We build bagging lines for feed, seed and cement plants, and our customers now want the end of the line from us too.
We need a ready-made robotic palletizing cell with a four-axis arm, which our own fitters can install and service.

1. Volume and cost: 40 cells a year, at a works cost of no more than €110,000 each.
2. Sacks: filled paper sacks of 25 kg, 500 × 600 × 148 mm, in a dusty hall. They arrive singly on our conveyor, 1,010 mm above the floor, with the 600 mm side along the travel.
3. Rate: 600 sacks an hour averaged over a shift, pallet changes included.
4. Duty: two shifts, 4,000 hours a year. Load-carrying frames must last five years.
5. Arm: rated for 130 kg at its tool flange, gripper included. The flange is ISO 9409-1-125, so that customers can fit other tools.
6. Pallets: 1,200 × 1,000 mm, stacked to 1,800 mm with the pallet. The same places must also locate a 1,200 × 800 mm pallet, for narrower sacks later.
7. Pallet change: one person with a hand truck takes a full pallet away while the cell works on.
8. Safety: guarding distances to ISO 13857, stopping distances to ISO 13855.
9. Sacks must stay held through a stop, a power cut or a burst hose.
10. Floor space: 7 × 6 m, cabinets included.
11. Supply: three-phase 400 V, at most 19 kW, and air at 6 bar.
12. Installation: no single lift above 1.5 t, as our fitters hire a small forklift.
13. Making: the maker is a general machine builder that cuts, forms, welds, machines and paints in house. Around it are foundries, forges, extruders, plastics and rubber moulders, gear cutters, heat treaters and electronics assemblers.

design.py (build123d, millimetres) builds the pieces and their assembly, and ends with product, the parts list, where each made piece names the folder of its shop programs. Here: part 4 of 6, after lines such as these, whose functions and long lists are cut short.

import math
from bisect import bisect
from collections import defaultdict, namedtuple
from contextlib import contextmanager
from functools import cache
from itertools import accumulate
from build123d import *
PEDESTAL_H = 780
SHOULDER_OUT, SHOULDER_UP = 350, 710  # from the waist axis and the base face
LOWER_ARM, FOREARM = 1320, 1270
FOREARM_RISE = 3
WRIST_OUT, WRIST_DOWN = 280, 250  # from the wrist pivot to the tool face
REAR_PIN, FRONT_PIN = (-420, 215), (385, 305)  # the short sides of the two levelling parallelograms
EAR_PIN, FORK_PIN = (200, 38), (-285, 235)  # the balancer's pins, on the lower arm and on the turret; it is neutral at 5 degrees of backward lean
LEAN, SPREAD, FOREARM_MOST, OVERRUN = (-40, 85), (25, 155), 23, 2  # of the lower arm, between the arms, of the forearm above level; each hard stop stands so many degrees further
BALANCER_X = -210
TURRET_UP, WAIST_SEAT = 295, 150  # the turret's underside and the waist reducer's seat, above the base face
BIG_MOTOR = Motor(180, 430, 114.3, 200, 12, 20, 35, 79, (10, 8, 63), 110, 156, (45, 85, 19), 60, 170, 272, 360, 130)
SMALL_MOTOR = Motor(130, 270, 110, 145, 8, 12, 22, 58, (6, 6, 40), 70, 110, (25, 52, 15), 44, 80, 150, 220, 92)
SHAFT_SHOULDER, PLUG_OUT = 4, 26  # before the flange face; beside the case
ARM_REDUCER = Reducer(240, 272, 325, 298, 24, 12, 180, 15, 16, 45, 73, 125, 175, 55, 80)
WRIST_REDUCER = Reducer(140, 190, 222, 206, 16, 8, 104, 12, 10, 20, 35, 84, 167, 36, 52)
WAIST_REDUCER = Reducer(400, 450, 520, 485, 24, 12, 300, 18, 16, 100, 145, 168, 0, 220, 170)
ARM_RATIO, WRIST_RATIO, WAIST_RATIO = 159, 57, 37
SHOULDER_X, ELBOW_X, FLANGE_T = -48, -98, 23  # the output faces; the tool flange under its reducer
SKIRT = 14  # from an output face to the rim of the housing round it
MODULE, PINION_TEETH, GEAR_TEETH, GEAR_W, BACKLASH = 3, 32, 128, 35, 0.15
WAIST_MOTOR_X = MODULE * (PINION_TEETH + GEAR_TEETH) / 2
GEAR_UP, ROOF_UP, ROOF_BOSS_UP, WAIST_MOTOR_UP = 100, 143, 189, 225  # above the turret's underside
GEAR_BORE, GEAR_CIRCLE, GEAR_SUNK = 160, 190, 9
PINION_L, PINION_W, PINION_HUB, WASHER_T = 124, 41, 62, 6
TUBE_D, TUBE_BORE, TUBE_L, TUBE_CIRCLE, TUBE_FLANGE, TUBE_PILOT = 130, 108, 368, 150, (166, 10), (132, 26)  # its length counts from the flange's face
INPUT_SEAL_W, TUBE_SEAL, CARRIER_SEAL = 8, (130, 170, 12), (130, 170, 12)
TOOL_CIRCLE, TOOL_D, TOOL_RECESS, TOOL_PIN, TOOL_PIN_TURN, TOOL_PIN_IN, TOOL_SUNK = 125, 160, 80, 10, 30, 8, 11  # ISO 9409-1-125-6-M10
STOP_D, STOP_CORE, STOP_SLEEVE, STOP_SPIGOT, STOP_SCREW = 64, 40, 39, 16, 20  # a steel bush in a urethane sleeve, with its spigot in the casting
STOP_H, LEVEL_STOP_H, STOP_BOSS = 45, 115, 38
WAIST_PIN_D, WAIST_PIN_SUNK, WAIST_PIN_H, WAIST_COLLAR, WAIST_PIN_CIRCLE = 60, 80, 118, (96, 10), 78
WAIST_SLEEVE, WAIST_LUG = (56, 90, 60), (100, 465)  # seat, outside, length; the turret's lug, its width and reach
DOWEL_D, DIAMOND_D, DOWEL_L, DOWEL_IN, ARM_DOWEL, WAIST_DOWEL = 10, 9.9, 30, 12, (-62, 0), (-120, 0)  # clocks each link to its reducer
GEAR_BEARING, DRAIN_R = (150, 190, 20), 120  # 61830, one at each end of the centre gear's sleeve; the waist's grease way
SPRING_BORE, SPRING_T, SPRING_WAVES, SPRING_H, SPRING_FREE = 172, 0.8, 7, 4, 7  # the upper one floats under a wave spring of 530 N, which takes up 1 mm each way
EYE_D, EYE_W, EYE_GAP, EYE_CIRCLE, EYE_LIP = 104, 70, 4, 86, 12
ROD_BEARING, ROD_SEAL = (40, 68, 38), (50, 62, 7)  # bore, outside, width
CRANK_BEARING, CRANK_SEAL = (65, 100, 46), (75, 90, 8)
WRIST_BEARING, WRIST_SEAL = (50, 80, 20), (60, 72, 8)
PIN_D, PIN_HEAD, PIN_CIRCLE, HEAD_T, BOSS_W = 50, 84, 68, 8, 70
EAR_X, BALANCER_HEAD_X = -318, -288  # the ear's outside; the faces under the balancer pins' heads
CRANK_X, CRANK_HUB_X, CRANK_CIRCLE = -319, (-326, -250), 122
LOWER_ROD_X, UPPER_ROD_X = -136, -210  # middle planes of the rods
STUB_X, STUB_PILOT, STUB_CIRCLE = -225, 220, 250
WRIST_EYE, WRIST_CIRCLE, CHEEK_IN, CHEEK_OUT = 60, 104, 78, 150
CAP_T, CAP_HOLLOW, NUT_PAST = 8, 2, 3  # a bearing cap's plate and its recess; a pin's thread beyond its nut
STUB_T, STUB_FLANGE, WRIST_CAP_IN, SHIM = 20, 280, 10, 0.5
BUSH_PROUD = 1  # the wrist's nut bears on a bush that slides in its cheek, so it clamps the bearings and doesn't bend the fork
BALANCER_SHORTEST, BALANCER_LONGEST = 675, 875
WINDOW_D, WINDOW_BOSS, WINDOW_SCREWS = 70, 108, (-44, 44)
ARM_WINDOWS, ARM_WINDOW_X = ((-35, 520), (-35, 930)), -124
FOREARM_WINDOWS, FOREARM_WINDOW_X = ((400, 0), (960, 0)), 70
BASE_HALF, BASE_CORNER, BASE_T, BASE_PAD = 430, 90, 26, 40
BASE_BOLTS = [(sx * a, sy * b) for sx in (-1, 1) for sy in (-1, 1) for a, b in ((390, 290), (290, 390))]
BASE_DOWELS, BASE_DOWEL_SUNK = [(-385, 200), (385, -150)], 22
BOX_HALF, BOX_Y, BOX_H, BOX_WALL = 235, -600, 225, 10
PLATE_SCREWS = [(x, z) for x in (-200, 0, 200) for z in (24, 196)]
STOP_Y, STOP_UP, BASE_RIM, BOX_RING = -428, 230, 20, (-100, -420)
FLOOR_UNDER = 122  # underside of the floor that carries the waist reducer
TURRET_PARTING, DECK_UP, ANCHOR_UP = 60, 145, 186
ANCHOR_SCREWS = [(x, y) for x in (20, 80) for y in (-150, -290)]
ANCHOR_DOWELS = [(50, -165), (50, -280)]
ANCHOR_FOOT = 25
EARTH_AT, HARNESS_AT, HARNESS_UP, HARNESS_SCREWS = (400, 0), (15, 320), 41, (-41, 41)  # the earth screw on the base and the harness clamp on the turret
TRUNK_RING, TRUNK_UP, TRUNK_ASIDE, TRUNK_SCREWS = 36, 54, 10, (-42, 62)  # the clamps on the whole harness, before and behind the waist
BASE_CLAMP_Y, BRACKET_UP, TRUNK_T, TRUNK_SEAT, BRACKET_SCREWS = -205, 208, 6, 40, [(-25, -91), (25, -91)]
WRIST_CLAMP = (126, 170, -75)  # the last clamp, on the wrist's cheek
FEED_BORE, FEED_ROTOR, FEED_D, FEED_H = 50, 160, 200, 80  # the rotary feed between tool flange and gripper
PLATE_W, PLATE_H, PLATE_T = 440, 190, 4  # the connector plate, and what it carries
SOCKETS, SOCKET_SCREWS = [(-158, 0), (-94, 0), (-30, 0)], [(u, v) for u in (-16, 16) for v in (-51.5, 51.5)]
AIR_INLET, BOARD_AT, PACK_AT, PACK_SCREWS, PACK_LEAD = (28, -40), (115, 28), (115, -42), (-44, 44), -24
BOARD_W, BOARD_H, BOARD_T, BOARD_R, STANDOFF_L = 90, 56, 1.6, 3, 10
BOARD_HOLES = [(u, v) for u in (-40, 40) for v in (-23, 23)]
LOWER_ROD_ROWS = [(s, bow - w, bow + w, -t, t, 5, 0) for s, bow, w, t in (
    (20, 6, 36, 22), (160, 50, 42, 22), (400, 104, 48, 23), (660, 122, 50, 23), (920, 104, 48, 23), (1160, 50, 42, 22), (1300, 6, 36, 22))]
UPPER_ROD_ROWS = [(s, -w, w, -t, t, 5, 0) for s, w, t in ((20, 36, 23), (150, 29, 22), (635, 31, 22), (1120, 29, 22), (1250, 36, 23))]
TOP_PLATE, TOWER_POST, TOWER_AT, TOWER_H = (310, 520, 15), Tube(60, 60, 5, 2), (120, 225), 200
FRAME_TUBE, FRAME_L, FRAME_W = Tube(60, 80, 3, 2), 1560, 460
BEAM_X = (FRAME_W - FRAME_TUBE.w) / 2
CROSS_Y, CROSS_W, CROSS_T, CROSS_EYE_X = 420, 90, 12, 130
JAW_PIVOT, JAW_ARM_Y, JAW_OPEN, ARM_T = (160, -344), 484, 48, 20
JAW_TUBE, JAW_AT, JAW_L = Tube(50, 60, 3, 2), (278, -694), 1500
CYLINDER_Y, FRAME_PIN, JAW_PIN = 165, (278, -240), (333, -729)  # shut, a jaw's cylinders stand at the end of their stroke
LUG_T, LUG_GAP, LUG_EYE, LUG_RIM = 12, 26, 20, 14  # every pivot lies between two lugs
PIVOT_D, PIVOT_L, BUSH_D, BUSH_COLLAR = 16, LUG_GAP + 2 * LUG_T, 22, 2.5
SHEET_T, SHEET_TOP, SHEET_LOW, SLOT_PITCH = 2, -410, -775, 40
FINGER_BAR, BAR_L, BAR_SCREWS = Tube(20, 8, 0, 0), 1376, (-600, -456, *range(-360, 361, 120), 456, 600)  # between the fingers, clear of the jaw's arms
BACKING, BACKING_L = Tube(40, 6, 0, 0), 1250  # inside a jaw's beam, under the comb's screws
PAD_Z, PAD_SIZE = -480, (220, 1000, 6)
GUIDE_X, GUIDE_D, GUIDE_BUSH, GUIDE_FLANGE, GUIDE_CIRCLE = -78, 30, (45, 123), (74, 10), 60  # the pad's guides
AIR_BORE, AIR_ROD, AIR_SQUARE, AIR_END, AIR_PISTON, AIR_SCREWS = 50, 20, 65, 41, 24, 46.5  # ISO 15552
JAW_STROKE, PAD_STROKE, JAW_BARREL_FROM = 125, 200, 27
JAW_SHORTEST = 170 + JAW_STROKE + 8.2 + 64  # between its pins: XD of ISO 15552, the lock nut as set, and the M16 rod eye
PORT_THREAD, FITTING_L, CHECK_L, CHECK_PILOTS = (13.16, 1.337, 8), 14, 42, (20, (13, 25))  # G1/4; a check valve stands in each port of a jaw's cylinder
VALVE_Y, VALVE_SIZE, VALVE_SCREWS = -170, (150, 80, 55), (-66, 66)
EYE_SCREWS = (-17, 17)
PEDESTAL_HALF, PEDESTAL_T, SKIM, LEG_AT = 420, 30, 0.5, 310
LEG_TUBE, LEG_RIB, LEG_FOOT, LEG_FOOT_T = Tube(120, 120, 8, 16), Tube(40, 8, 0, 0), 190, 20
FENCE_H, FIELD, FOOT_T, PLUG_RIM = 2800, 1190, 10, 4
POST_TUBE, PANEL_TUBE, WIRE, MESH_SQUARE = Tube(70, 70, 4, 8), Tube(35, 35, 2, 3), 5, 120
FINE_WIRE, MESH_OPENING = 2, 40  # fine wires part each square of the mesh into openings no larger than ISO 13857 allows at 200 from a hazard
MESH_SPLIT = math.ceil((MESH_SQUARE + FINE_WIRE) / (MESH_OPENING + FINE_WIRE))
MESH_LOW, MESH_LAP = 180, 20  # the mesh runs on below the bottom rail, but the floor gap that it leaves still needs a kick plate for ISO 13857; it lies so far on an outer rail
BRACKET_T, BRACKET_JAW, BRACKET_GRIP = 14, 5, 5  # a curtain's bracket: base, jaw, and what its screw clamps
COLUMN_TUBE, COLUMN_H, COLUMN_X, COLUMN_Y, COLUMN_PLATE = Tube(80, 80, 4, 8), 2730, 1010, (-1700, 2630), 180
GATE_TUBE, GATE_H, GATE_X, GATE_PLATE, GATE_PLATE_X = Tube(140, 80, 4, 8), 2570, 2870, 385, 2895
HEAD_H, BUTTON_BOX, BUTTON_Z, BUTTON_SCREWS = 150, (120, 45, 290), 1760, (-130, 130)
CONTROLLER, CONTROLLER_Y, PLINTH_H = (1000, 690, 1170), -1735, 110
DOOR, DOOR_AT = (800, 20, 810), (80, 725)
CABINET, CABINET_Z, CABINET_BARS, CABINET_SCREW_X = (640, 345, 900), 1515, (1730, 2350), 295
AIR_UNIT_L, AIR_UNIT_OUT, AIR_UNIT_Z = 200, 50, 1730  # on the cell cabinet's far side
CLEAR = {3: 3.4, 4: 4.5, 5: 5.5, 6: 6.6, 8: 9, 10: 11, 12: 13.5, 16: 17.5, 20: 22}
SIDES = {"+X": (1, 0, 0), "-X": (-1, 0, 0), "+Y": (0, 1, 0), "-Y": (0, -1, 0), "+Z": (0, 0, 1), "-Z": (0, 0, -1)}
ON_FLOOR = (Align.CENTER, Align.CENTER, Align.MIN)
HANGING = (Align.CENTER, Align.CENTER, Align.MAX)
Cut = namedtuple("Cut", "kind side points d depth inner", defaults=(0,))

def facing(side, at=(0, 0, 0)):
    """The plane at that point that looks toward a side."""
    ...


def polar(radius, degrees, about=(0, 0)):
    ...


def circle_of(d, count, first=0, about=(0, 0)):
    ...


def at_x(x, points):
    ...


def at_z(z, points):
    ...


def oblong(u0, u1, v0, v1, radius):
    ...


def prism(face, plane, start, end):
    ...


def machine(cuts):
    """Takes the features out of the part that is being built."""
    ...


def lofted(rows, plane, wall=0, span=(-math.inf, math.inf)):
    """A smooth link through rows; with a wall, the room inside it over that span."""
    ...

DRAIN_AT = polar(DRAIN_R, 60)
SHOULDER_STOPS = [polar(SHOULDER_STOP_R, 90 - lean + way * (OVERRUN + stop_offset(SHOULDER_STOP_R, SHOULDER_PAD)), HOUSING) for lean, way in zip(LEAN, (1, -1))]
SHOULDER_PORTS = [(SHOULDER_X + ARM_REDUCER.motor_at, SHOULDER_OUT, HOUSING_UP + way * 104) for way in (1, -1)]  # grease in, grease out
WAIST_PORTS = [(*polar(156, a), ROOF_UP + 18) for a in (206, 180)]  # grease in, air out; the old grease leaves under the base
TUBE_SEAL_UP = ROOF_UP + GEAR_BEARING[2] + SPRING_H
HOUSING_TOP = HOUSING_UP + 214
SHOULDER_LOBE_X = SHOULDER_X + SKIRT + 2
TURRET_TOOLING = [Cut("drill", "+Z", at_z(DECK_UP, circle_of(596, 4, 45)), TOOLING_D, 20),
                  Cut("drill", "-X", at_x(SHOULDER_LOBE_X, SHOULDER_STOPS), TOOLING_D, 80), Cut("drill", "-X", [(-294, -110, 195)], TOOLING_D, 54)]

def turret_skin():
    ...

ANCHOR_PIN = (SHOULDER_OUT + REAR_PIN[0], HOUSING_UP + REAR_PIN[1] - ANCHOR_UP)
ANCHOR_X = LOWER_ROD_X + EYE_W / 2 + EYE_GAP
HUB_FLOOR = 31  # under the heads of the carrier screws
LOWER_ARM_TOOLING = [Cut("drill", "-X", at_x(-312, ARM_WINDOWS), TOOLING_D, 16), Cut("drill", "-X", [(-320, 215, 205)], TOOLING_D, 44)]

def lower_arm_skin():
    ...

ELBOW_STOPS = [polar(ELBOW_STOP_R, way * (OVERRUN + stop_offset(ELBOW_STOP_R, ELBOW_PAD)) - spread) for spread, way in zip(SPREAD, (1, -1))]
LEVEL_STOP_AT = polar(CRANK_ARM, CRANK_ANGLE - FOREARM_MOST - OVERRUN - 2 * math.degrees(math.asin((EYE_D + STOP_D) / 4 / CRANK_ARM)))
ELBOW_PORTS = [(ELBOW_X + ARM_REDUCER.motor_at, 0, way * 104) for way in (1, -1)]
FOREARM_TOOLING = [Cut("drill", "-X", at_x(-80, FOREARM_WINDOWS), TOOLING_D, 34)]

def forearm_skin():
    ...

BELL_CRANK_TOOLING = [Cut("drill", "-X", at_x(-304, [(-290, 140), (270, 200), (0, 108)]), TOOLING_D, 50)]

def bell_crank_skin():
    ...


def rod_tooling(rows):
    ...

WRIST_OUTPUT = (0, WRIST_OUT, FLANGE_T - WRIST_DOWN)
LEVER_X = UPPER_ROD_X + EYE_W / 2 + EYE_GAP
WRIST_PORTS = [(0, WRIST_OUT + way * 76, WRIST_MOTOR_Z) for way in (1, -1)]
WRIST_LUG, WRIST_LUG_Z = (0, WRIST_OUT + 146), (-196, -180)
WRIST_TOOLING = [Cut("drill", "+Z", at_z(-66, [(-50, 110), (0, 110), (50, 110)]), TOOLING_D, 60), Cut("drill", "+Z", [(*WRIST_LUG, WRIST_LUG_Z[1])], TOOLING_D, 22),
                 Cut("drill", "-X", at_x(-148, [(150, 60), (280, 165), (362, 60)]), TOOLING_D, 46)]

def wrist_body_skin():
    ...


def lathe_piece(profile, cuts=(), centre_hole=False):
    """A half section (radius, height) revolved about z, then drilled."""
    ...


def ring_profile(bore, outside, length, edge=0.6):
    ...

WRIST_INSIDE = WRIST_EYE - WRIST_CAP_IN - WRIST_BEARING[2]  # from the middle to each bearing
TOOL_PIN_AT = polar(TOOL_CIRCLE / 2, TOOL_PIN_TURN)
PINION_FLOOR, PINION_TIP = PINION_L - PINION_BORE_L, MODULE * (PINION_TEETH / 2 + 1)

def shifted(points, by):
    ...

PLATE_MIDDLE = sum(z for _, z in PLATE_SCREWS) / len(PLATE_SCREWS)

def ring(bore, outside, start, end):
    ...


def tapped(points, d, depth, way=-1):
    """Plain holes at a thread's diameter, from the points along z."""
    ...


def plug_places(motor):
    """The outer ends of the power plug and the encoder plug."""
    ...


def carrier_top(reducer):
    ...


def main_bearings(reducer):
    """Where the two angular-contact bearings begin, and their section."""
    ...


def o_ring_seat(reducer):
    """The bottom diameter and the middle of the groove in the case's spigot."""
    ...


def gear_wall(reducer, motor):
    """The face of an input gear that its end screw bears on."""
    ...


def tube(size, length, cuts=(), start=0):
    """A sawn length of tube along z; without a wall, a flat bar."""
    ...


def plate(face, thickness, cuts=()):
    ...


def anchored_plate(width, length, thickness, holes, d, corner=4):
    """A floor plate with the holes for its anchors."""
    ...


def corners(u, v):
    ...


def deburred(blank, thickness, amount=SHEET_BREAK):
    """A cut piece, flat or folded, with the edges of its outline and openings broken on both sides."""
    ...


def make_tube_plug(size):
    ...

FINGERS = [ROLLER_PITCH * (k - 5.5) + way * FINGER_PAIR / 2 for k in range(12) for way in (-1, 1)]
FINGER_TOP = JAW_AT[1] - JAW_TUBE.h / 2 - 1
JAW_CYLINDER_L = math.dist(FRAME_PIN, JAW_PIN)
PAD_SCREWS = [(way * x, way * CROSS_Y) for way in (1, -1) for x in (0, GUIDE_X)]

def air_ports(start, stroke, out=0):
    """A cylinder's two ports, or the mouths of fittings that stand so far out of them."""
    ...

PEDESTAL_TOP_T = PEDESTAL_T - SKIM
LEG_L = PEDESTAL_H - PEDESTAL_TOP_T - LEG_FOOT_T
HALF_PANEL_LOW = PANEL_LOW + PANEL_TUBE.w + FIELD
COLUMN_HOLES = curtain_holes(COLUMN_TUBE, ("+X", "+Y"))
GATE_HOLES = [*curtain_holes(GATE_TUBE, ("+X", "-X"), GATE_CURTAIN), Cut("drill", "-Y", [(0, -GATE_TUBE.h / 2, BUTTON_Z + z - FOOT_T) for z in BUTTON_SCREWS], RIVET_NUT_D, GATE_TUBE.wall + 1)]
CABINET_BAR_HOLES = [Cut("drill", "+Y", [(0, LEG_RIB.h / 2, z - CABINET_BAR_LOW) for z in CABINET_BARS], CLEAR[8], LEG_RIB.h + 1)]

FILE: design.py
def mesh_size(width, short=False):
    """A panel's sheet of mesh, which lies on the inside of its rails, between the posts."""
    return width - POST_TUBE.w - 4, FENCE_H - PANEL_TUBE.w + MESH_LAP - (HALF_PANEL_LOW + PANEL_TUBE.w - MESH_LAP if short else MESH_LOW)


def mesh_squares(size):
    """How many squares the heavy wires make along one side of a sheet, and their pitch."""
    count = math.ceil((size - WIRE) / (MESH_SQUARE + WIRE))
    return count, (size - WIRE) / count


def fine_wires(wide, high):
    """The wires that part one square of that clear size into equal openings."""
    with BuildPart() as wires:
        with BuildSketch():
            with GridLocations((wide + FINE_WIRE) / MESH_SPLIT, 0, MESH_SPLIT - 1, 1):
                Rectangle(FINE_WIRE, high)
            with GridLocations(0, (high + FINE_WIRE) / MESH_SPLIT, 1, MESH_SPLIT - 1):
                Rectangle(wide, FINE_WIRE)
        extrude(amount=FINE_WIRE / 2, both=True)
    return wires.part


def make_mesh(width, short=False):  # all its wires run through and are resistance welded at every crossing; they are drawn square and in one plane
    wide, high = mesh_size(width, short)
    (across, pitch_across), (up, pitch_up) = mesh_squares(wide), mesh_squares(high)
    with BuildPart() as mesh:
        with BuildSketch():
            with GridLocations(pitch_across, 0, across + 1, 1):
                Rectangle(WIRE, high)
            with GridLocations(0, pitch_up, 1, up + 1):
                Rectangle(wide, WIRE)
        extrude(amount=WIRE / 2, both=True)
        with GridLocations(pitch_across, pitch_up, across, up):
            add(fine_wires(pitch_across - WIRE, pitch_up - WIRE))
    return mesh.part


def make_curtain_column():
    return tube(COLUMN_TUBE, COLUMN_H - FOOT_T - PLUG_RIM, COLUMN_HOLES)


def make_column_plate():
    return anchored_plate(COLUMN_PLATE, COLUMN_PLATE, FOOT_T, corners(COLUMN_PLATE / 2 - 22, COLUMN_PLATE / 2 - 22), 14)


def make_gate_column():
    return tube(GATE_TUBE, GATE_H - FOOT_T, GATE_HOLES)


def gate_plate_blank():
    return anchored_plate(GATE_PLATE, GATE_PLATE, FOOT_T, corners(GATE_PLATE / 2 - 35, GATE_PLATE / 2 - 35), 14)


def make_gate_plate():
    return deburred(gate_plate_blank(), FOOT_T)


def make_cabinet_bar():
    return tube(LEG_RIB, FIELD, CABINET_BAR_HOLES)


def sunk_holes(points, deep):
    """Wide holes for M8 screws whose heads bear one panel tube's width from the mounting face."""
    return [Cut("spot", "+Z", at_z(deep, points), 18, deep - PANEL_TUBE.h), Cut("spot", "+Z", at_z(deep, points), 11, deep)]


def make_light_curtain(size):
    with BuildPart() as curtain:
        with BuildSketch(Plane.XZ):
            add(oblong(-size.width / 2, size.width / 2, 0, size.deep, 6))
            with Locations((0, size.deep)):
                Rectangle(0.44 * size.width, 4, mode=Mode.SUBTRACT)  # its window
        extrude(amount=size.low - size.top)
    return curtain.part


def make_curtain_bracket(size):  # its jaws grip the housing's flanks; their swivel and clamp screw are drawn as a knob
    half = size.width / 2 + BRACKET_JAW
    with BuildPart() as bracket:
        with BuildSketch(Plane.XZ):
            add(oblong(-half, half, 0, BRACKET_T + size.deep - 8, 2))
            add(oblong(-size.width / 2, size.width / 2, BRACKET_T, 2 * size.deep, 6), mode=Mode.SUBTRACT)
        extrude(amount=20, both=True)
        add(facing("+X", (half, 0, BRACKET_T + 8)) * ring(0, 10, 0, 4))
        machine([Cut("spot", "+Z", [(0, 0, BRACKET_T)], 16, BRACKET_T - BRACKET_GRIP), Cut("spot", "+Z", [(0, 0, BRACKET_T)], CLEAR[8], BRACKET_T)])
    return bracket.part


def make_curtain_gland():
    return lathe_piece(ring_profile(6.2, 15, 36))


def make_signal_head():
    with BuildPart() as head:
        add(make_tube_plug(GATE_TUBE))
        with BuildSketch():
            RectangleRounded(GATE_TUBE.w, GATE_TUBE.h, GATE_TUBE.r)
        extrude(amount=HEAD_H)
    return head.part


def make_beacon():
    return lathe_piece([(0, 0), (38, 0), (38, 65, 14), (0, 65)])


def make_signal_lamp():
    return plate(oblong(-24, 24, -28, 28, 8), 10)


def make_button_box():
    width, deep, high = BUTTON_BOX
    with BuildPart() as box:
        with BuildSketch():
            RectangleRounded(width, high, 12)
        extrude(amount=deep)
        fillet(box.edges().group_by(Axis.Z)[-1], 5)
        machine(sunk_holes([(0, z) for z in BUTTON_SCREWS], deep))
    return box.part


def make_push_button():
    return lathe_piece([(0, 0), (20, 0), (20, 8), (16, 8), (16, 14, 2), (0, 14)])


def make_selector_switch():
    with BuildPart() as switch:
        Cylinder(20, 8, align=ON_FLOOR)
        with BuildSketch():
            SlotOverall(34, 10, rotation=90)
        extrude(amount=24)
    return switch.part


def make_stop_button():
    return lathe_piece([(0, 0), (16, 0), (16, 20), (28, 22), (28, 38, 10), (0, 38)])


def make_controller():
    width, deep, high = CONTROLLER
    with BuildPart() as cabinet:
        with BuildSketch():
            add(oblong(-width / 2, width / 2, -deep, 0, 8))
        extrude(amount=high)
        with Locations((0, -deep / 2, 0)):
            Box(width - 220, deep, PLINTH_H - 20, align=ON_FLOOR, mode=Mode.SUBTRACT)
        add(prism(oblong(6 - width / 2, width / 2 - 6, 6 - deep, -6, 4), Plane.XY, PLINTH_H + 6, high - 26), mode=Mode.SUBTRACT)
        with Locations((DOOR_AT[0], -deep, DOOR_AT[1])):
            Box(DOOR[0] - 50, 20, DOOR[2] - 50, mode=Mode.SUBTRACT)
        for z in (PLINTH_H - 6, high - 22):  # the seams of plinth and lid
            with BuildSketch(Plane.XY.offset(z)):
                add(oblong(-width / 2 - 5, width / 2 + 5, -deep - 5, 5, 8))
                add(oblong(3 - width / 2, width / 2 - 3, 3 - deep, -3, 6), mode=Mode.SUBTRACT)
            extrude(amount=4, mode=Mode.SUBTRACT)
        with Locations([(way * width / 2, -deep / 2, (high + PLINTH_H) / 2 - 20) for way in (-1, 1)]):
            Box(5, deep - 190, high - PLINTH_H - 120, mode=Mode.SUBTRACT)  # the side panels lie back
            with Locations((0, -135, 0)):
                Box(8, 4, high - PLINTH_H - 120, mode=Mode.SUBTRACT)  # each has a seam
        with Locations((0, -deep / 2, high)):
            with GridLocations(width - 260, deep - 180, 2, 2):
                Cylinder(11, 6, align=HANGING, mode=Mode.SUBTRACT)  # the plugged seats of its lifting eyes
    return cabinet.part


def door(width, thickness, high):
    with BuildPart() as leaf:
        with BuildSketch():
            RectangleRounded(width, high, 6)
        extrude(amount=thickness)
        Box(width - 6, high - 6, thickness - 3, align=ON_FLOOR, mode=Mode.SUBTRACT)
    return leaf.part


def make_controller_door():
    return door(*DOOR)


def make_door_fitting(width, high, deep):
    with BuildPart() as fitting:
        with BuildSketch():
            RectangleRounded(width, high, min(width, high) / 2 - 2)
        extrude(amount=deep)
        fillet(fitting.edges().group_by(Axis.Z)[-1], 5)
    return fitting.part


def make_main_switch():
    with BuildPart() as switch:
        with BuildSketch():
            RectangleRounded(76, 76, 8)
        extrude(amount=10)
        Cylinder(28, 22, align=ON_FLOOR)
        Box(14, 66, 40, align=ON_FLOOR)
    return switch.part


def make_cabinet_unit(width, high, deep, ribs):  # a unit on a cabinet's back wall
    with BuildPart() as unit:
        Box(width, high, deep - 12, align=ON_FLOOR)
        with GridLocations(width / ribs, 0, ribs, 1):
            Box(0.7 * width / ribs, high / 3, deep, align=ON_FLOOR)
    return unit.part


CABINET_STANDS = (PANEL_TUBE.h + WIRE) / 2  # from the panel's face to its bars
CABINET_THREADS = [(way * CABINET_SCREW_X, z - CABINET_Z - CABINET[2] / 2) for way in (-1, 1) for z in CABINET_BARS]


def make_cell_cabinet():
    width, deep, high = CABINET
    with BuildPart() as cabinet:
        with BuildSketch():
            RectangleRounded(width, high, 6)
        extrude(amount=deep)
        with Locations((0, 0, 3)):
            Box(width - 6, high - 6, deep - 6, align=ON_FLOOR, mode=Mode.SUBTRACT)
            Box(width - 50, high - 50, deep, align=ON_FLOOR, mode=Mode.SUBTRACT)
        with Locations(CABINET_THREADS):
            Cylinder(12, CABINET_STANDS, align=HANGING)
        add(tapped(at_z(-CABINET_STANDS, CABINET_THREADS), 8, CABINET_STANDS, 1), mode=Mode.SUBTRACT)
    return cabinet.part


def make_air_unit():  # lock-out valve, filter-regulator and dump valve in a row
    with BuildPart() as unit:
        with GridLocations(AIR_UNIT_L / 3, 0, 3, 1):
            Box(AIR_UNIT_L / 3 - 4, 64, AIR_UNIT_OUT + 28, align=ON_FLOOR)
        add(facing("+X", (0, 0, AIR_UNIT_OUT)) * ring(0, 30, -AIR_UNIT_L / 2, AIR_UNIT_L / 2))
        for x, d, low, high in ((-AIR_UNIT_L / 3, 34, 0, 54), (0, 46, -130, 80), (AIR_UNIT_L / 3, 28, -90, 70)):
            add(facing("+Y", (x, 0, AIR_UNIT_OUT)) * ring(0, d, low, high))
    return unit.part


def make_cabinet_door():
    return door(CABINET[0] - 8, DOOR[1], CABINET[2] - 8)


def make_door_lock():
    with BuildPart() as lock:
        Cylinder(18, 8, align=ON_FLOOR)
        Box(8, 24, 14, align=ON_FLOOR)
    return lock.part


if __name__ == "__main__":
    # ------------------------------------------------------------ where each copy goes, in the order of assembly
    places, bodies, joins, joints, loops, couples, order = defaultdict(list), defaultdict(list, floor=[]), [], [], [], [], []
    benches = [order]
    FLIP = Rot(X=180)

    def on(side, at=(0, 0, 0)):
        return facing(side, at).location

    def xyz(vector):
        return [round(v, 4) + 0.0 for v in vector]

    def spot(frame, *point):
        return (frame * Pos(*point or (0, 0, 0))).position

    def z_of(frame):
        return spot(frame, 0, 0, 1) - frame.position

    def copies(name, body, *frames):
        names = [f"{name}-{len(places[name]) + k + 1}" for k in range(len(frames))]
        places[name] += frames
        bodies[body] += names
        return names

    def put(names, way, travel):
        """One step; a negative travel comes from the other side."""
        way = Vector(SIDES[way]) if isinstance(way, str) else z_of(way)
        benches[-1].append({"put": names, "from": xyz(way * math.copysign(1, travel)), "travel": abs(travel)})

    def fit(name, body, frames, travel, way=None, **joined):
        """Copies that come in together, along their own z unless a way is given."""
        names = copies(name, body, *frames)
        put(names, way or frames[0], travel)
        joins.extend([copy, other, kind] for kind, others in joined.items() for copy in names for other in others)
        return names

    def screws(d, length, body, frame, points, z=0, kind="Screw", locked=False, sunk=0):
        return fit(f"{kind} M{d}x{length}" + ", thread lock" * locked, body, [frame * Pos(u, v, z) for u, v in points], length + sunk + 10)

    def rivet_nuts(face, points, holder):
        fit("Rivet nut", "floor", [face * Pos(at) for at in points], 30, crimp=holder)

    def grease_ports(body, frame, side, ports):
        for name, at in zip(("Grease nipple", "Drain plug"), ports):
            fit(name, body, [frame * on(side, at)], 40)

    def arm_stops(body, frame, x, points, name="Stop bush", high=STOP_H):
        for seat in (frame * on("-X", at) for at in at_x(x, points)):
            bush = fit(name, body, [seat], 80)
            fit("Stop sleeve", body, [seat * Pos(Z=high - STOP_SLEEVE)], 60, press=bush)
            screws(STOP_SCREW, high + 35, body, seat, [(0, 0)], high - STOP_SCREW, sunk=STOP_SCREW)

    def window_clamps(body, frame, x, windows):
        for seat in (frame * on("+X", at) for at in at_x(x, windows)):
            fit("Grommet", body, [seat], 40)
            screws(6, 16, body, seat, [(0, v) for v in WINDOW_SCREWS], 6)

    def plug_holes(body, frame, skin, side, points):
        """Plugs the holes by which a casting was held, flush with its skin on that side."""
        way = Vector(SIDES[side])
        hits = ([at for at, _ in skin.find_intersection_points(Axis(p, way)) if (at - Vector(p)).length < 60] for p in points)
        fit("Hole plug", body, [frame * on(side, max(found, key=way.dot)) for found in hits], 15, press=casting[body])

    def reducer_dowel(body, carrier, at, holder):
        fit("Reducer dowel", body, [carrier * Pos(*at, DOWEL_IN - DOWEL_L)], 50, press=holder)

    @contextmanager
    def group(name, way, travel):
        benches.append([])
        yield
        order.append({"group": name, "steps": benches.pop()})
        put([f"@{name}"], way, travel)

    def hinge(name, base, moves, frame, span=None, **words):
        joints.append({"name": name, "type": "hinge", "on": base, "moves": moves, "at": xyz(frame.position), "axis": xyz(z_of(frame)), **({"range": span} if span else {}), **words})

    def slide(name, base, moves, frame, span):
        hinge(name, base, moves, frame, [round(v, 2) for v in span], type="slide")

    def pinned(first, second, frame):
        loops.append({"between": [first, second], "at": xyz(frame.position), "axis": xyz(z_of(frame))})

    BASE = Pos(Z=PEDESTAL_H)
    TURRET = BASE * Pos(Z=TURRET_UP)
    SHOULDER = BASE * Pos(0, SHOULDER_OUT, SHOULDER_UP)
    ELBOW = SHOULDER * Pos(Z=LOWER_ARM)
    REACH = ELBOW * Rot(X=FOREARM_RISE)
    WRIST = ELBOW * Pos(0, *polar(FOREARM, FOREARM_RISE))
    TOOL = WRIST * Pos(0, WRIST_OUT, -WRIST_DOWN)
    FOUR = circle_of(PIN_CIRCLE, 4, 45)
    units, plugs, casting = {}, {}, {}

    def link(name, body, frame):
        """The casting that a body is built on."""
        casting[body] = fit(name, body, [frame], 100)
        return casting[body]

    def motor_parts(axis, size, motor, frame, body, plug_turn, shaft_turn=0):
        case = frame * Rot(Z=plug_turn)
        fixed = [*copies(f"{size} motor case", body, case), *copies(f"{size} motor stator", body, frame)]
        fixed += copies(f"{size} motor bearing", body, frame * Pos(Z=5), frame * Pos(Z=motor.shield))
        fixed += [*copies(f"{size} motor brake", body, frame), *copies(f"{size} motor encoder", body, frame * Pos(Z=motor.cap_from))]
        rotor = copies(f"{size} motor rotor", f"{axis} rotor", frame * Rot(Z=shaft_turn))
        hinge(f"{axis} rotor", body, f"{axis} rotor", frame)
        units[axis] = [fixed[1], *rotor]
        plugs[axis] = [[(body, spot(case, x, y + out, z)) for out in (70, 0)] for x, y, z in plug_places(motor)]
        return fixed + rotor

    def reducer_parts(size, reducer, case, carrier, case_body, carrier_body):
        return [*copies(f"{size} reducer case", case_body, case), *copies(f"{size} reducer carrier", carrier_body, carrier),
                *copies(f"{size} main bearing", case_body, *(case * Pos(Z=z) for z in main_bearings(reducer)[0]))]

    def gear_drive(axis, size, reducer, motor, case, carrier, body, output, ratio, plug_turn):
        """A reducer and its motor, from the two sides of one housing; the frames stand on the output face."""
        # The input gear is screwed to the motor on the bench and passes its seal, so a motor is changed from its own side; here the gear goes in with the reducer
        fit(f"{size} input seal", body, [case * Pos(Z=reducer.motor_at - 22 + INPUT_SEAL_W) * FLIP], -60, press=casting[body])  # open toward the grease
        with group(f"{axis} reducer", case, -320):
            parts = reducer_parts(size, reducer, case, carrier, body, output)
            gear = copies(f"{size} input gear", f"{axis} rotor", case)
            put(parts + gear, case, 200)
            fit(f"{size} O-ring", body, [case * Pos(Z=o_ring_seat(reducer)[1])], 140)
        grip = reducer.flange_to - reducer.flange_from
        screws(reducer.case_screw, grip + {12: 22, 8: 15}[reducer.case_screw], body, case * Pos(Z=reducer.flange_from) * FLIP, circle_of(reducer.case_circle, reducer.case_count))
        face = case * Pos(Z=reducer.motor_at)
        put(motor_parts(axis, size, motor, face, body, plug_turn), face, 400)
        screws(motor.screw, {12: 40, 8: 25}[motor.screw], body, face, circle_of(motor.circle, 4, 45), motor.flange)
        screws(motor.screw, 30, f"{axis} rotor", case * Pos(Z=gear_wall(reducer, motor)) * FLIP, [(0, 0)], locked=True)
        fit(f"{size} end plug", output, [carrier * Pos(Z=1)], -60, press=parts[1:2])
        couples.append({"follows": f"{axis} rotor", "drive": axis, "ratio": ratio, "between": [*gear, parts[1]], "unit": True})

    def taper_bearing(name, frame, shaft, housing, travel):
        put([*copies(f"{name} cone", shaft, frame), *copies(f"{name} cup", housing, frame)], frame, travel)

    def fill_eye(name, mouth, sunk, size, shaft, housing):
        """The seal and the bearing pair of an eye; the frame stands in its mouth and looks in."""
        fit(f"{name} seal", housing, [mouth * Pos(Z=sunk + size[2] + 2)], 40, press=casting[housing])
        taper_bearing(f"{name} bearing", mouth * Pos(Z=sunk), shaft, housing, -90)

    def shut_eye(name, mouth, sunk, circle, shaft, housing):
        fit(f"{name} nut", shaft, [mouth * Pos(Z=sunk) * FLIP], 45)
        fit(f"{name} cap", housing, [mouth], -45)
        screws(6, 20, housing, mouth * FLIP, circle_of(circle, 4, 45), CAP_T)

    def flanged_pin(name, body, seat, travel):
        fit(name, body, [seat], -travel)
        screws(6, 20, body, seat * FLIP, FOUR, HEAD_T)

    # Pedestal: a weldment (MAG fillet welds), ground flat on top.
    with group("pedestal", "+Z", 900):
        top = fit("Pedestal top", "floor", [BASE * Pos(Z=-PEDESTAL_TOP_T)], 100)
        for x, y in corners(LEG_AT, LEG_AT):
            stand = Pos(x, y, LEG_FOOT_T)
            leg = fit("Pedestal leg", "floor", [stand], -100, weld=top)
            fit("Leg rib", "floor", [stand * Rot(Z=90 * k) * Pos(Y=(LEG_TUBE.h + LEG_RIB.h) / 2) for k in range(4)], -LEG_L - 20, weld=leg)
            fit("Leg foot", "floor", [Pos(x, y)], -100, weld=leg)
        fit("Base dowel", "floor", [BASE * Pos(x, y, -BASE_DOWEL_SUNK) for x, y in BASE_DOWELS], 60, press=top)

    # Axis 1.
    WAIST, ANCHOR = BASE * Pos(Z=WAIST_SEAT), TURRET * Pos(Z=ANCHOR_UP)
    PANEL = BASE * on("-Y", (0, BOX_Y, PLATE_MIDDLE))

    with group("foot", "+Z", 400):
        reducer_dowel("floor", WAIST, WAIST_DOWEL, fit("Base", "floor", [BASE], 100))
        with group("turret", "+Z", 400):
            turret = link("Turret", "turret", TURRET)
            fit("Anchor dowel", "turret", [ANCHOR * Pos(x, y, -15) for x, y in ANCHOR_DOWELS], 50, press=turret)  # into the bare casting, with an anvil under its roof
            for cut in TURRET_TOOLING[::2]:
                plug_holes("turret", TURRET, turret_skin(), cut.side, cut.points)
            fit("Tube seal", "turret", [TURRET * Pos(Z=TUBE_SEAL_UP + TUBE_SEAL[2] + 2) * FLIP], 200, press=turret)
            with group("waist reducer", "-Z", 350):
                parts = reducer_parts("Waist", WAIST_REDUCER, WAIST * Rot(Z=7.5), WAIST, "turret", "floor")
                sleeve = copies("Waist input sleeve", "waist sleeve", WAIST)
                put([*parts, *sleeve, *copies("Waist input bearing", "floor", WAIST * Pos(Z=carrier_top(WAIST_REDUCER) - GEAR_BEARING[2]))], "+Z", 300)
                fit("Waist O-ring", "turret", [WAIST * Pos(Z=o_ring_seat(WAIST_REDUCER)[1])], 140)
                fit("Carrier seal", "floor", [WAIST * Pos(Z=2)], -40, press=parts[1:2])
                wheel = fit("Centre gear", "waist sleeve", [TURRET * Pos(Z=GEAR_UP)], 60)
                screws(8, 40, "waist sleeve", TURRET, circle_of(GEAR_CIRCLE, 8), GEAR_UP + GEAR_W - GEAR_SUNK)
                inner = copies("Gear bearing inner", "waist sleeve", TURRET * Pos(Z=ROOF_UP))
                put([*inner, *copies("Gear bearing outer", "turret", TURRET * Pos(Z=ROOF_UP))], "+Z", 40)
                joins.append([*inner, *sleeve, "press"])
                fit("Wave spring", "turret", [TURRET * Pos(Z=TUBE_SEAL_UP - SPRING_H)], 30)
            screws(12, 65, "turret", WAIST * Pos(Z=WAIST_REDUCER.flange_from) * FLIP, circle_of(WAIST_REDUCER.case_circle, WAIST_REDUCER.case_count, 7.5))
        under = BASE * Pos(Z=FLOOR_UNDER) * FLIP
        screws(16, 55, "floor", under, circle_of(WAIST_REDUCER.out_circle, WAIST_REDUCER.out_count))
        fit("Waist drain plug", "floor", [WAIST * Pos(DRAIN_AT) * FLIP], 60)
        pipe = fit("Cable tube", "floor", [BASE * Pos(Z=FLOOR_UNDER)], -540)
        screws(6, 20, "floor", under, circle_of(TUBE_CIRCLE, 4, 45), TUBE_FLANGE[1])
        fit("Tube liner", "floor", [BASE * Pos(Z=FLOOR_UNDER + TUBE_L)], 40, press=pipe)
        seat = BASE * on("-Z", (0, BASE_CLAMP_Y, FLOOR_UNDER))
        fit("Trunk clamp", "floor", [seat], 140)
        screws(6, 20, "floor", seat, [(x, 0) for x in TRUNK_SCREWS], 8)
        with group("connector plate", "-Y", 120):
            sheet = fit("Connector plate", "floor", [PANEL], 50)
            fit("Standoff", "floor", [PANEL * Pos(u, v, PLATE_T) * FLIP for u, v in shifted(BOARD_HOLES, BOARD_AT)], -30, press=sheet)
            BOARD = PANEL * Pos(*BOARD_AT, PLATE_T - STANDOFF_L) * FLIP
            fit("Battery board", "floor", [BOARD], 40)
            screws(3, 6, "floor", BOARD, BOARD_HOLES, BOARD_T)
            PACK = PANEL * Pos(*PACK_AT, PLATE_T)
            fit("Battery pack", "floor", [PACK], 50)
            screws(4, 10, "floor", PACK, [(u, 0) for u in PACK_SCREWS], 6)
            SOCKET_SEATS = [PANEL * Pos(*at, PLATE_T) for at in SOCKETS]
            for kind, seat in zip(("Harness", "Harness", "Data"), SOCKET_SEATS):
                put([*copies(f"{kind} socket", "floor", seat), *copies(f"{kind} plug", "floor", seat)], PANEL, 60)  # the plugs go in last of all
            screws(4, 10, "floor", PANEL, [p for at in SOCKETS for p in shifted(SOCKET_SCREWS, at)], PLATE_T + 5)
            fit("Air inlet", "floor", [PANEL * Pos(*AIR_INLET, PLATE_T)], 50)
            fit("Inlet nut", "floor", [PANEL * Pos(*AIR_INLET) * FLIP], 40)
        screws(6, 16, "floor", PANEL, shifted(PLATE_SCREWS, (0, -PLATE_MIDDLE)), PLATE_T)
        socket = BASE * Pos(0, STOP_Y, STOP_UP)
        pin = fit("Waist stop", "floor", [socket], 200)
        screws(6, 20, "floor", socket, circle_of(WAIST_PIN_CIRCLE, 2), WAIST_COLLAR[1])
        fit("Waist stop pad", "floor", [socket * Pos(Z=WAIST_PIN_H - WAIST_SLEEVE[2])], 100, press=pin)
    screws(20, 65, "floor", BASE, BASE_BOLTS, BASE_PAD)
    face = TURRET * Pos(WAIST_MOTOR_X, 0, WAIST_MOTOR_UP)
    with group("waist motor", "+Z", 500):
        put(motor_parts("waist", "Arm", BIG_MOTOR, face, "turret", 90, 180 / PINION_TEETH), "+Z", 100)
        low = face * Pos(Z=-SHAFT_SHOULDER - PINION_L)
        pinion = fit("Waist pinion", "waist rotor", [low * Rot(Z=180 / PINION_TEETH)], -120)
        fit("Pinion washer", "waist rotor", [low * Pos(Z=PINION_FLOOR) * FLIP], 70)
        screws(12, 30, "waist rotor", low * Pos(Z=PINION_FLOOR) * FLIP, [(0, 0)], WASHER_T, locked=True)
    screws(12, 40, "turret", face, circle_of(BIG_MOTOR.circle, 4, 45), BIG_MOTOR.flange)
    grease_ports("turret", TURRET, "+Z", WAIST_PORTS)
    BRACKET = TURRET * Pos(Z=BRACKET_UP)
    with group("waist clamp", "+Z", 150):
        fit("Clamp bracket", "turret", [BRACKET], 50)
        seat = BRACKET * on("+Y", (0, -TRUNK_UP, TRUNK_SEAT))
        fit("Trunk clamp", "turret", [seat], 50)
        screws(6, 16, "turret", seat, [(x, 0) for x in TRUNK_SCREWS], 8)
    screws(6, 16, "turret", BRACKET, BRACKET_SCREWS, TRUNK_T)
    HARNESS = TURRET * Pos(*HARNESS_AT, HOUSING_TOP)
    fit("Harness clamp", "turret", [HARNESS], 100)
    screws(6, 20, "turret", HARNESS, [(x, 0) for x in HARNESS_SCREWS], 8)
    EARTH = BASE * Pos(*EARTH_AT, BASE_T - 2)
    fit("Earth lug", "floor", [EARTH], 40)
    screws(8, 12, "floor", EARTH, [(0, 0)], 2, locked=True)
    hinge("waist", "floor", "turret", BASE, [-165, 165])
    hinge("waist sleeve", "turret", "waist sleeve", WAIST)
    couples += [{"follows": "waist sleeve", "drive": "waist", "ratio": WAIST_RATIO, "between": [*sleeve, parts[1]], "unit": True},
                {"follows": "waist rotor", "drive": "waist sleeve", "ratio": -GEAR_TEETH / PINION_TEETH, "between": [*pinion, *wheel]}]

    # Axis 2.
    OUT_SCREWS = circle_of(ARM_REDUCER.out_circle, ARM_REDUCER.out_count)
    output = SHOULDER * on("+X", (SHOULDER_X, 0, 0))
    grease_ports("turret", TURRET, "+X", SHOULDER_PORTS)
    gear_drive("shoulder", "Arm", ARM_REDUCER, BIG_MOTOR, output, output, "turret", "lower arm", ARM_RATIO, 90)
    arm_stops("turret", TURRET, SHOULDER_LOBE_X, SHOULDER_STOPS)
    with group("lower arm", "-X", 500):
        arm = link("Lower arm", "lower arm", SHOULDER)
        plug_holes("lower arm", SHOULDER, lower_arm_skin(), "-X", [p for cut in LOWER_ARM_TOOLING for p in cut.points])
        window_clamps("lower arm", SHOULDER, ARM_WINDOW_X, ARM_WINDOWS)
        for carrier in (output, ELBOW * on("+X", (ELBOW_X, 0, 0))):
            reducer_dowel("lower arm", carrier, ARM_DOWEL, arm)
    screws(16, 55, "lower arm", output * FLIP, OUT_SCREWS, HUB_FLOOR)
    # The controller keeps the forearm between 23 degrees above level, where the level stop backs it, and 114 below, and keeps the gripper off the arm and the cell.
    hinge("shoulder", "turret", "lower arm", SHOULDER * on("-X", (SHOULDER_X, 0, 0)), list(LEAN), after={"waist": 90, "elbow": -32, "flange": 90})

    fork, ear = spot(TURRET, BALANCER_X, *FORK_PIN), spot(SHOULDER, BALANCER_X, *EAR_PIN)
    BALANCER, length = Plane(fork, (1, 0, 0), ear - fork).location, (ear - fork).length
    order.append({"put": [*copies("Balancer barrel", "balancer", BALANCER), *copies("Balancer rod", "balancer rod", BALANCER * Pos(Z=length))], "path": [[0, 0, 100], [0, -1100, 0]]})
    flanged_pin("Balancer pin", "turret", TURRET * on("+X", (BALANCER_HEAD_X, *FORK_PIN)), 200)
    flanged_pin("Balancer pin", "lower arm", SHOULDER * on("+X", (BALANCER_HEAD_X, *EAR_PIN)), 200)
    hinge("balancer swing", "turret", "balancer", on("+X", fork))
    slide("balancer stroke", "balancer", "balancer rod", BALANCER, [BALANCER_SHORTEST - length, BALANCER_LONGEST - length])
    pinned("balancer rod", "lower arm", on("+X", ear))

    # Axis 3, with the wrist's bearings.
    def shut_wrist(side):
        cap = fit("Wrist cap", "forearm", [side * Pos(Z=WRIST_EYE) * FLIP], -40)
        screws(6, 20, "forearm", side, circle_of(WRIST_CIRCLE, 4, 45), WRIST_EYE + CAP_T)
        fit("Wrist seal", "forearm", [side * Pos(Z=WRIST_EYE - 1 + WRIST_SEAL[2]) * FLIP], -30, press=cap)

    output, eye = ELBOW * on("+X", (ELBOW_X, 0, 0)), REACH * on("+X", (0, FOREARM, 0))
    with group("forearm", "+X", 300):
        link("Forearm", "forearm", REACH)
        plug_holes("forearm", REACH, forearm_skin(), "-X", FOREARM_TOOLING[0].points)
        grease_ports("forearm", REACH, "+X", ELBOW_PORTS)
        gear_drive("elbow", "Arm", ARM_REDUCER, BIG_MOTOR, output * Rot(Z=FOREARM_RISE), output, "forearm", "lower arm", -ARM_RATIO, 180)
        arm_stops("forearm", REACH, ELBOW_X + SKIRT, ELBOW_STOPS)
        arm_stops("forearm", REACH, ELBOW_X + SKIRT, [LEVEL_STOP_AT], "Level stop", LEVEL_STOP_H)
        window_clamps("forearm", REACH, FOREARM_WINDOW_X, FOREARM_WINDOWS)
        near, far = eye, eye * FLIP
        shut_wrist(near)  # this cap is the shoulder for all that follows from the far side
        fit("Wrist shim", "forearm", [near * Pos(Z=WRIST_EYE - WRIST_CAP_IN)], -130)
        taper_bearing("Wrist bearing", near * Pos(Z=WRIST_INSIDE), "wrist", "forearm", -130)
        fit("Wrist spacer", "wrist", [near * Pos(Z=-WRIST_INSIDE)], -120)
        taper_bearing("Wrist bearing", far * Pos(Z=WRIST_INSIDE), "wrist", "forearm", 60)
        fit("Wrist shim", "forearm", [far * Pos(Z=WRIST_EYE - WRIST_CAP_IN)], 40)  # picked to set the bearings' preload
        shut_wrist(far)
        fit("Wrist ring", "wrist", [near * Pos(Z=WRIST_EYE - WRIST_CAP_IN)], 50)
    screws(16, 55, "lower arm", output * FLIP, OUT_SCREWS, HUB_FLOOR)
    hinge("elbow", "lower arm", "forearm", output, [spread - 90 - FOREARM_RISE for spread in SPREAD], after={"shoulder": 46})

    # Axis 4.
    output = WRIST * Pos(WRIST_OUTPUT)
    with group("wrist", "+Y", 400):
        link("Wrist body", "wrist", WRIST)
        for cut in WRIST_TOOLING[::2]:
            plug_holes("wrist", WRIST, wrist_body_skin(), cut.side, cut.points)
        grease_ports("wrist", WRIST, "+Z", WRIST_PORTS)
        seat = WRIST * on("+X", WRIST_CLAMP) * Rot(Z=90)
        fit("Harness clamp", "wrist", [seat], 100)
        screws(6, 20, "wrist", seat, [(x, 0) for x in HARNESS_SCREWS], 8)
        gear_drive("flange", "Wrist", WRIST_REDUCER, SMALL_MOTOR, output, output * Rot(Z=15), "wrist", "gripper", WRIST_RATIO, -90)
        flange = fit("Tool flange", "gripper", [TOOL], -60)
        screws(10, 30, "gripper", TOOL * Pos(Z=TOOL_SUNK) * FLIP, circle_of(WRIST_REDUCER.out_circle, WRIST_REDUCER.out_count, 15))
    order[-1] = {"put": ["@wrist"], "path": [[3, 0, 0], [0, 400, 0]]}  # the fork passes with side clearance, and is then drawn against the ring
    fit("Wrist bush", "wrist", [far * Pos(Z=WRIST_EYE - WRIST_CAP_IN)], 120)
    flanged_pin("Wrist shaft", "wrist", WRIST * on("-X", (CHEEK_OUT, 0, 0)), 340)
    fit("Wrist nut", "wrist", [WRIST * on("-X", (-CHEEK_OUT - BUSH_PROUD, 0, 0))], 45)
    hinge("wrist pivot", "forearm", "wrist", eye)
    hinge("flange", "wrist", "gripper", output, [-360, 360])

    # The two parallelograms that keep the wrist level.
    stub = ELBOW * on("-X", (STUB_X, 0, 0))
    ROD_SUNK, CRANK_SUNK = EYE_W - EYE_LIP - ROD_BEARING[2], CRANK_HUB_X[1] - CRANK_HUB_X[0] - EYE_LIP - CRANK_BEARING[2]
    fit("Rod anchor", "turret", [ANCHOR], 500)
    screws(16, 55, "turret", ANCHOR, ANCHOR_SCREWS, ANCHOR_FOOT)
    flanged_pin("Rod pin", "turret", ANCHOR * on("-X", (ANCHOR_X + BOSS_W, *ANCHOR_PIN)), 160)
    fit("Crank shaft", "lower arm", [stub], 60)
    screws(10, 35, "lower arm", stub, circle_of(STUB_CIRCLE, 8), STUB_T)

    def level_rod_with_bearings(name, body, frame, rows, length, shafts, way):
        mouths = [frame * on("+X", (-EYE_W / 2, 0, 0)), frame * on("-X", (EYE_W / 2, length, 0))]
        with group(body, way, 250):
            link(name, body, frame)
            plug_holes(body, frame, lofted(rows, Plane.YZ), "-X", rod_tooling(rows)[0].points)
            for mouth, shaft in zip(mouths, shafts):
                fill_eye("Rod", mouth, ROD_SUNK, ROD_BEARING, shaft, body)
        return [(mouth, ROD_SUNK, EYE_CIRCLE, shaft, body) for mouth, shaft in zip(mouths, shafts)]

    eyes = level_rod_with_bearings("Lower level rod", "lower rod", SHOULDER * Pos(LOWER_ROD_X, *REAR_PIN) * Rot(X=90), LOWER_ROD_ROWS, LOWER_ARM, ("turret", "bell crank"), "-X")
    hub = ELBOW * on("+X", (CRANK_HUB_X[0], 0, 0))
    with group("bell crank", "-X", 250):
        link("Bell crank", "bell crank", ELBOW)
        plug_holes("bell crank", ELBOW, bell_crank_skin(), "-X", BELL_CRANK_TOOLING[0].points)
        fill_eye("Crank", hub, CRANK_SUNK, CRANK_BEARING, "lower arm", "bell crank")
    shut_eye("Crank", hub, CRANK_SUNK, CRANK_CIRCLE, "lower arm", "bell crank")
    flanged_pin("Long rod pin", "bell crank", ELBOW * on("+X", (CRANK_X, *REAR_PIN)), 240)
    eyes += level_rod_with_bearings("Upper level rod", "upper rod", WRIST * Pos(UPPER_ROD_X, *FRONT_PIN) * Rot(X=180 + FOREARM_RISE), UPPER_ROD_ROWS, FOREARM, ("wrist", "bell crank"), "+Z")
    flanged_pin("Rod pin", "bell crank", ELBOW * on("+X", (CRANK_X, *FRONT_PIN)), 160)
    flanged_pin("Rod pin", "wrist", WRIST * on("-X", (LEVER_X + BOSS_W, *FRONT_PIN)), 160)
    for rod_eye in eyes:
        shut_eye("Rod", *rod_eye)
    hinge("bell crank", "lower arm", "bell crank", hub)
    hinge("lower rod", "turret", "lower rod", SHOULDER * on("+X", (LOWER_ROD_X, *REAR_PIN)))
    hinge("upper rod", "bell crank", "upper rod", ELBOW * on("+X", (UPPER_ROD_X, *FRONT_PIN)))
    pinned("lower rod", "bell crank", ELBOW * on("+X", (LOWER_ROD_X, *REAR_PIN)))
    pinned("upper rod", "wrist", WRIST * on("+X", (UPPER_ROD_X, *FRONT_PIN)))

    # Gripper: frame and jaws are TIG weldments; its two sides are alike, half a turn apart.
    GRIPPER = TOOL * Pos(Z=-FEED_H)
    HALVES = {"right": GRIPPER, "left": GRIPPER * Rot(Z=180)}
    BEAM_Z = -TOWER_H - FRAME_TUBE.h / 2
    ports, pilots, sensors = [], [], []

    def upright(half, at, y, thickness):
        """A plate that stands across the gripper, with its middle at y."""
        return half * on("-Y", (at[0], y + thickness / 2, at[1]))

    def forks(half, at, y):
        """Two pairs of lugs, with their middles at y and -y."""
        return [upright(half, at, way * y + side * (LUG_GAP + LUG_T) / 2, LUG_T) for way in (1, -1) for side in (1, -1)]

    def photo_eye(body, frame):
        fit("Photo-eye", body, [frame], 60)
        screws(4, 25, body, frame, [(0, v) for v in EYE_SCREWS], 20)
        return [(body, spot(frame, 0, 0, z)) for z in (60, 20)]

    def pivot_screws(body, half, at, y):
        for way, side in ((1, "+Y"), (-1, "-Y")):
            seat = half * on(side, (at[0], way * (y + PIVOT_L / 2), at[1]))
            fit("Pivot screw", body, [seat], PIVOT_L + 25)
            fit("Pivot nut", body, [seat * Pos(Z=-PIVOT_L) * FLIP], 30)

    with group("gripper", "-Z", 200):
        top = fit("Top plate", "gripper", [GRIPPER * Pos(Z=-TOP_PLATE[2])], 50)
        crosses = []
        for half in HALVES.values():
            posts = fit("Tower post", "gripper", [half * Pos(way * TOWER_AT[0], TOWER_AT[1], -TOWER_H) for way in (1, -1)], -100, weld=top)
            crosses += fit("Cross beam", "gripper", [half * on("+X", (0, TOWER_AT[1], BEAM_Z))], 100, "-Z", weld=posts)
        beams = [fit("Long beam", "gripper", [half * on("+Y", (BEAM_X, 0, BEAM_Z))], 100, half * on("+X"), weld=crosses)[0] for half in HALVES.values()]
        for half, beam in zip(HALVES.values(), beams):
            fit("End beam", "gripper", [half * on("+X", (0, (FRAME_L - FRAME_TUBE.w) / 2, BEAM_Z))], 150, "-Z", weld=beams)
            fit("Cross plate", "gripper", [half * Pos(0, CROSS_Y, -TOWER_H - CROSS_T)], 100, weld=beams)
            fit("Jaw lug", "gripper", forks(half, JAW_PIVOT, JAW_ARM_Y), 100, "-Z", weld=[beam])
            fit("Cylinder lug", "gripper", forks(half, FRAME_PIN, CYLINDER_Y), 100, half * on("+X"), weld=[beam])
        fit("Centring boss", "gripper", [GRIPPER], 40, press=top)
        fit("Tool dowel", "gripper", [GRIPPER * Pos(*TOOL_PIN_AT, -TOOL_PIN_IN) * Rot(Z=TOOL_PIN_TURN)], 40, press=top)
        rotor = copies("Feed rotor", "gripper", GRIPPER)
        put([*rotor, *copies("Feed stator", "wrist", GRIPPER)], "+Z", 80)
        fit("Tool dowel", "gripper", [TOOL * Pos(*TOOL_PIN_AT, -TOOL_PIN_IN) * Rot(Z=TOOL_PIN_TURN)], 40, press=rotor)
        VALVE = GRIPPER * Pos(0, VALVE_Y, -TOP_PLATE[2]) * FLIP
        fit("Valve block", "gripper", [VALVE], 100)
        screws(6, 16, "gripper", VALVE, [(x, 0) for x in VALVE_SCREWS], 6)
        for half in HALVES.values():
            seat = half * Pos(0, CROSS_Y, -TOWER_H)
            pair = [*copies("Pad cylinder", "gripper", seat), *copies("Pad piston", "top pad", seat)]
            put(pair, "+Z", 300)
            screws(8, 25, "gripper", seat * FLIP, corners(AIR_SCREWS / 2, AIR_SCREWS / 2), CROSS_T)
            guide = seat * Pos(X=GUIDE_X)
            put([*copies("Guide bush", "gripper", guide), *copies("Guide shaft", "top pad", guide)], "+Z", 300)
            screws(6, 20, "gripper", guide, circle_of(GUIDE_CIRCLE, 4, 45), GUIDE_FLANGE[1])
            sensors.append(photo_eye("gripper", seat * Pos(X=CROSS_EYE_X)))
            ports.append(("gripper", seat, air_ports(0, PAD_STROKE, FITTING_L)))
        units["top pad"] = pair
        fit("Top pad", "top pad", [GRIPPER * Pos(Z=PAD_Z - PAD_SIZE[2])], -100)
        screws(10, 20, "top pad", GRIPPER * Pos(Z=PAD_Z) * FLIP, [(u, -v) for u, v in PAD_SCREWS], PAD_SIZE[2], "Button screw", locked=True)
        slide("top pad", "gripper", "top pad", GRIPPER * Pos(0, CROSS_Y, -TOWER_H) * FLIP, [0, PAD_STROKE])
        for side, half in HALVES.items():
            jaw = f"{side} jaw"
            with group(jaw, "-Z", 300):
                beam = fit("Jaw beam", jaw, [half * on("+Y", (JAW_AT[0], 0, JAW_AT[1]))], 50, "+Z")
                arms = fit("Jaw arm", jaw, [upright(half, JAW_PIVOT, way * JAW_ARM_Y, ARM_T) for way in (1, -1)], 100, "+Z", weld=beam)
                fit("Rod lug", jaw, forks(half, JAW_PIN, CYLINDER_Y), 100, half * on("+X"), weld=beam)
                fit("Jaw sheet", jaw, [half * on("+X", (JAW_AT[0] - JAW_TUBE.w / 2 - SHEET_T, 0, 0))], 450, "-Z", weld=beam + arms)
                for arm, way, out in zip(arms, (1, -1), ("+Y", "-Y")):
                    fit("Pivot bush", jaw, [half * on(out, (JAW_PIVOT[0], way * (JAW_ARM_Y - ARM_T / 2 - BUSH_COLLAR), JAW_PIVOT[1]))], -40, press=[arm])
                with group(f"{side} comb", "-Z", 120):
                    bar = fit("Finger bar", jaw, [half * on("+Y", (JAW_AT[0], 0, JAW_AT[1] - (JAW_TUBE.h + FINGER_BAR.h) / 2))], 50, "+Z")
                    fit("Finger", jaw, [half * Pos(JAW_AT[0], y, FINGER_TOP) for y in FINGERS], -60, weld=bar)
                inside = JAW_AT[1] - JAW_TUBE.h / 2 + JAW_TUBE.wall
                fit("Backing strip", jaw, [half * on("+Y", (JAW_AT[0], 0, inside + BACKING.h / 2))], JAW_L)
                screws(8, 16, jaw, half, [(JAW_AT[0], y) for y in BAR_SCREWS], inside + BACKING.h, locked=True, sunk=JAW_TUBE.h)
            pivot_screws("gripper", half, JAW_PIVOT, JAW_ARM_Y)
            hinge(jaw, "gripper", jaw, half * on("-Y", (JAW_PIVOT[0], 0, JAW_PIVOT[1])), [0, JAW_OPEN])
            for end, y in (("front", CYLINDER_Y), ("rear", -CYLINDER_Y)):
                barrel, piston = f"{side} {end} cylinder", f"{side} {end} piston"
                along = Vector(JAW_PIN[0] - FRAME_PIN[0], 0, JAW_PIN[1] - FRAME_PIN[1])
                frame = half * Plane((FRAME_PIN[0], y, FRAME_PIN[1]), (-along.Z, 0, along.X), along).location
                units[jaw] = [*copies("Jaw cylinder", barrel, frame), *copies("Jaw piston", piston, frame)]
                put(units[jaw], half * on("+X"), 200)
                hinge(barrel, "gripper", barrel, frame * on("+Y"))
                slide(piston, barrel, piston, frame, [JAW_SHORTEST - JAW_CYLINDER_L, JAW_SHORTEST + JAW_STROKE - JAW_CYLINDER_L])
                pinned(piston, jaw, frame * on("+Y", (0, 0, JAW_CYLINDER_L)))
                ports.append((barrel, frame, air_ports(JAW_BARREL_FROM, JAW_STROKE, CHECK_L)))
                valves = [frame * on("+X", at) * Rot(Z=turn) for at, turn in zip(air_ports(JAW_BARREL_FROM, JAW_STROKE), (90, -90))]
                fit("Check valve", barrel, valves, 30)
                pilots += [[(barrel, spot(valve, CHECK_PILOTS[0], 0, z)) for valve in valves] for z in CHECK_PILOTS[1]]
            pivot_screws("gripper", half, FRAME_PIN, CYLINDER_Y)
            pivot_screws(jaw, half, JAW_PIN, CYLINDER_Y)
    screws(10, 110, "gripper", GRIPPER * FLIP, circle_of(TOOL_CIRCLE, 6), TOP_PLATE[2])
    screws(6, 30, "wrist", WRIST, [WRIST_LUG], WRIST_LUG_Z[1])
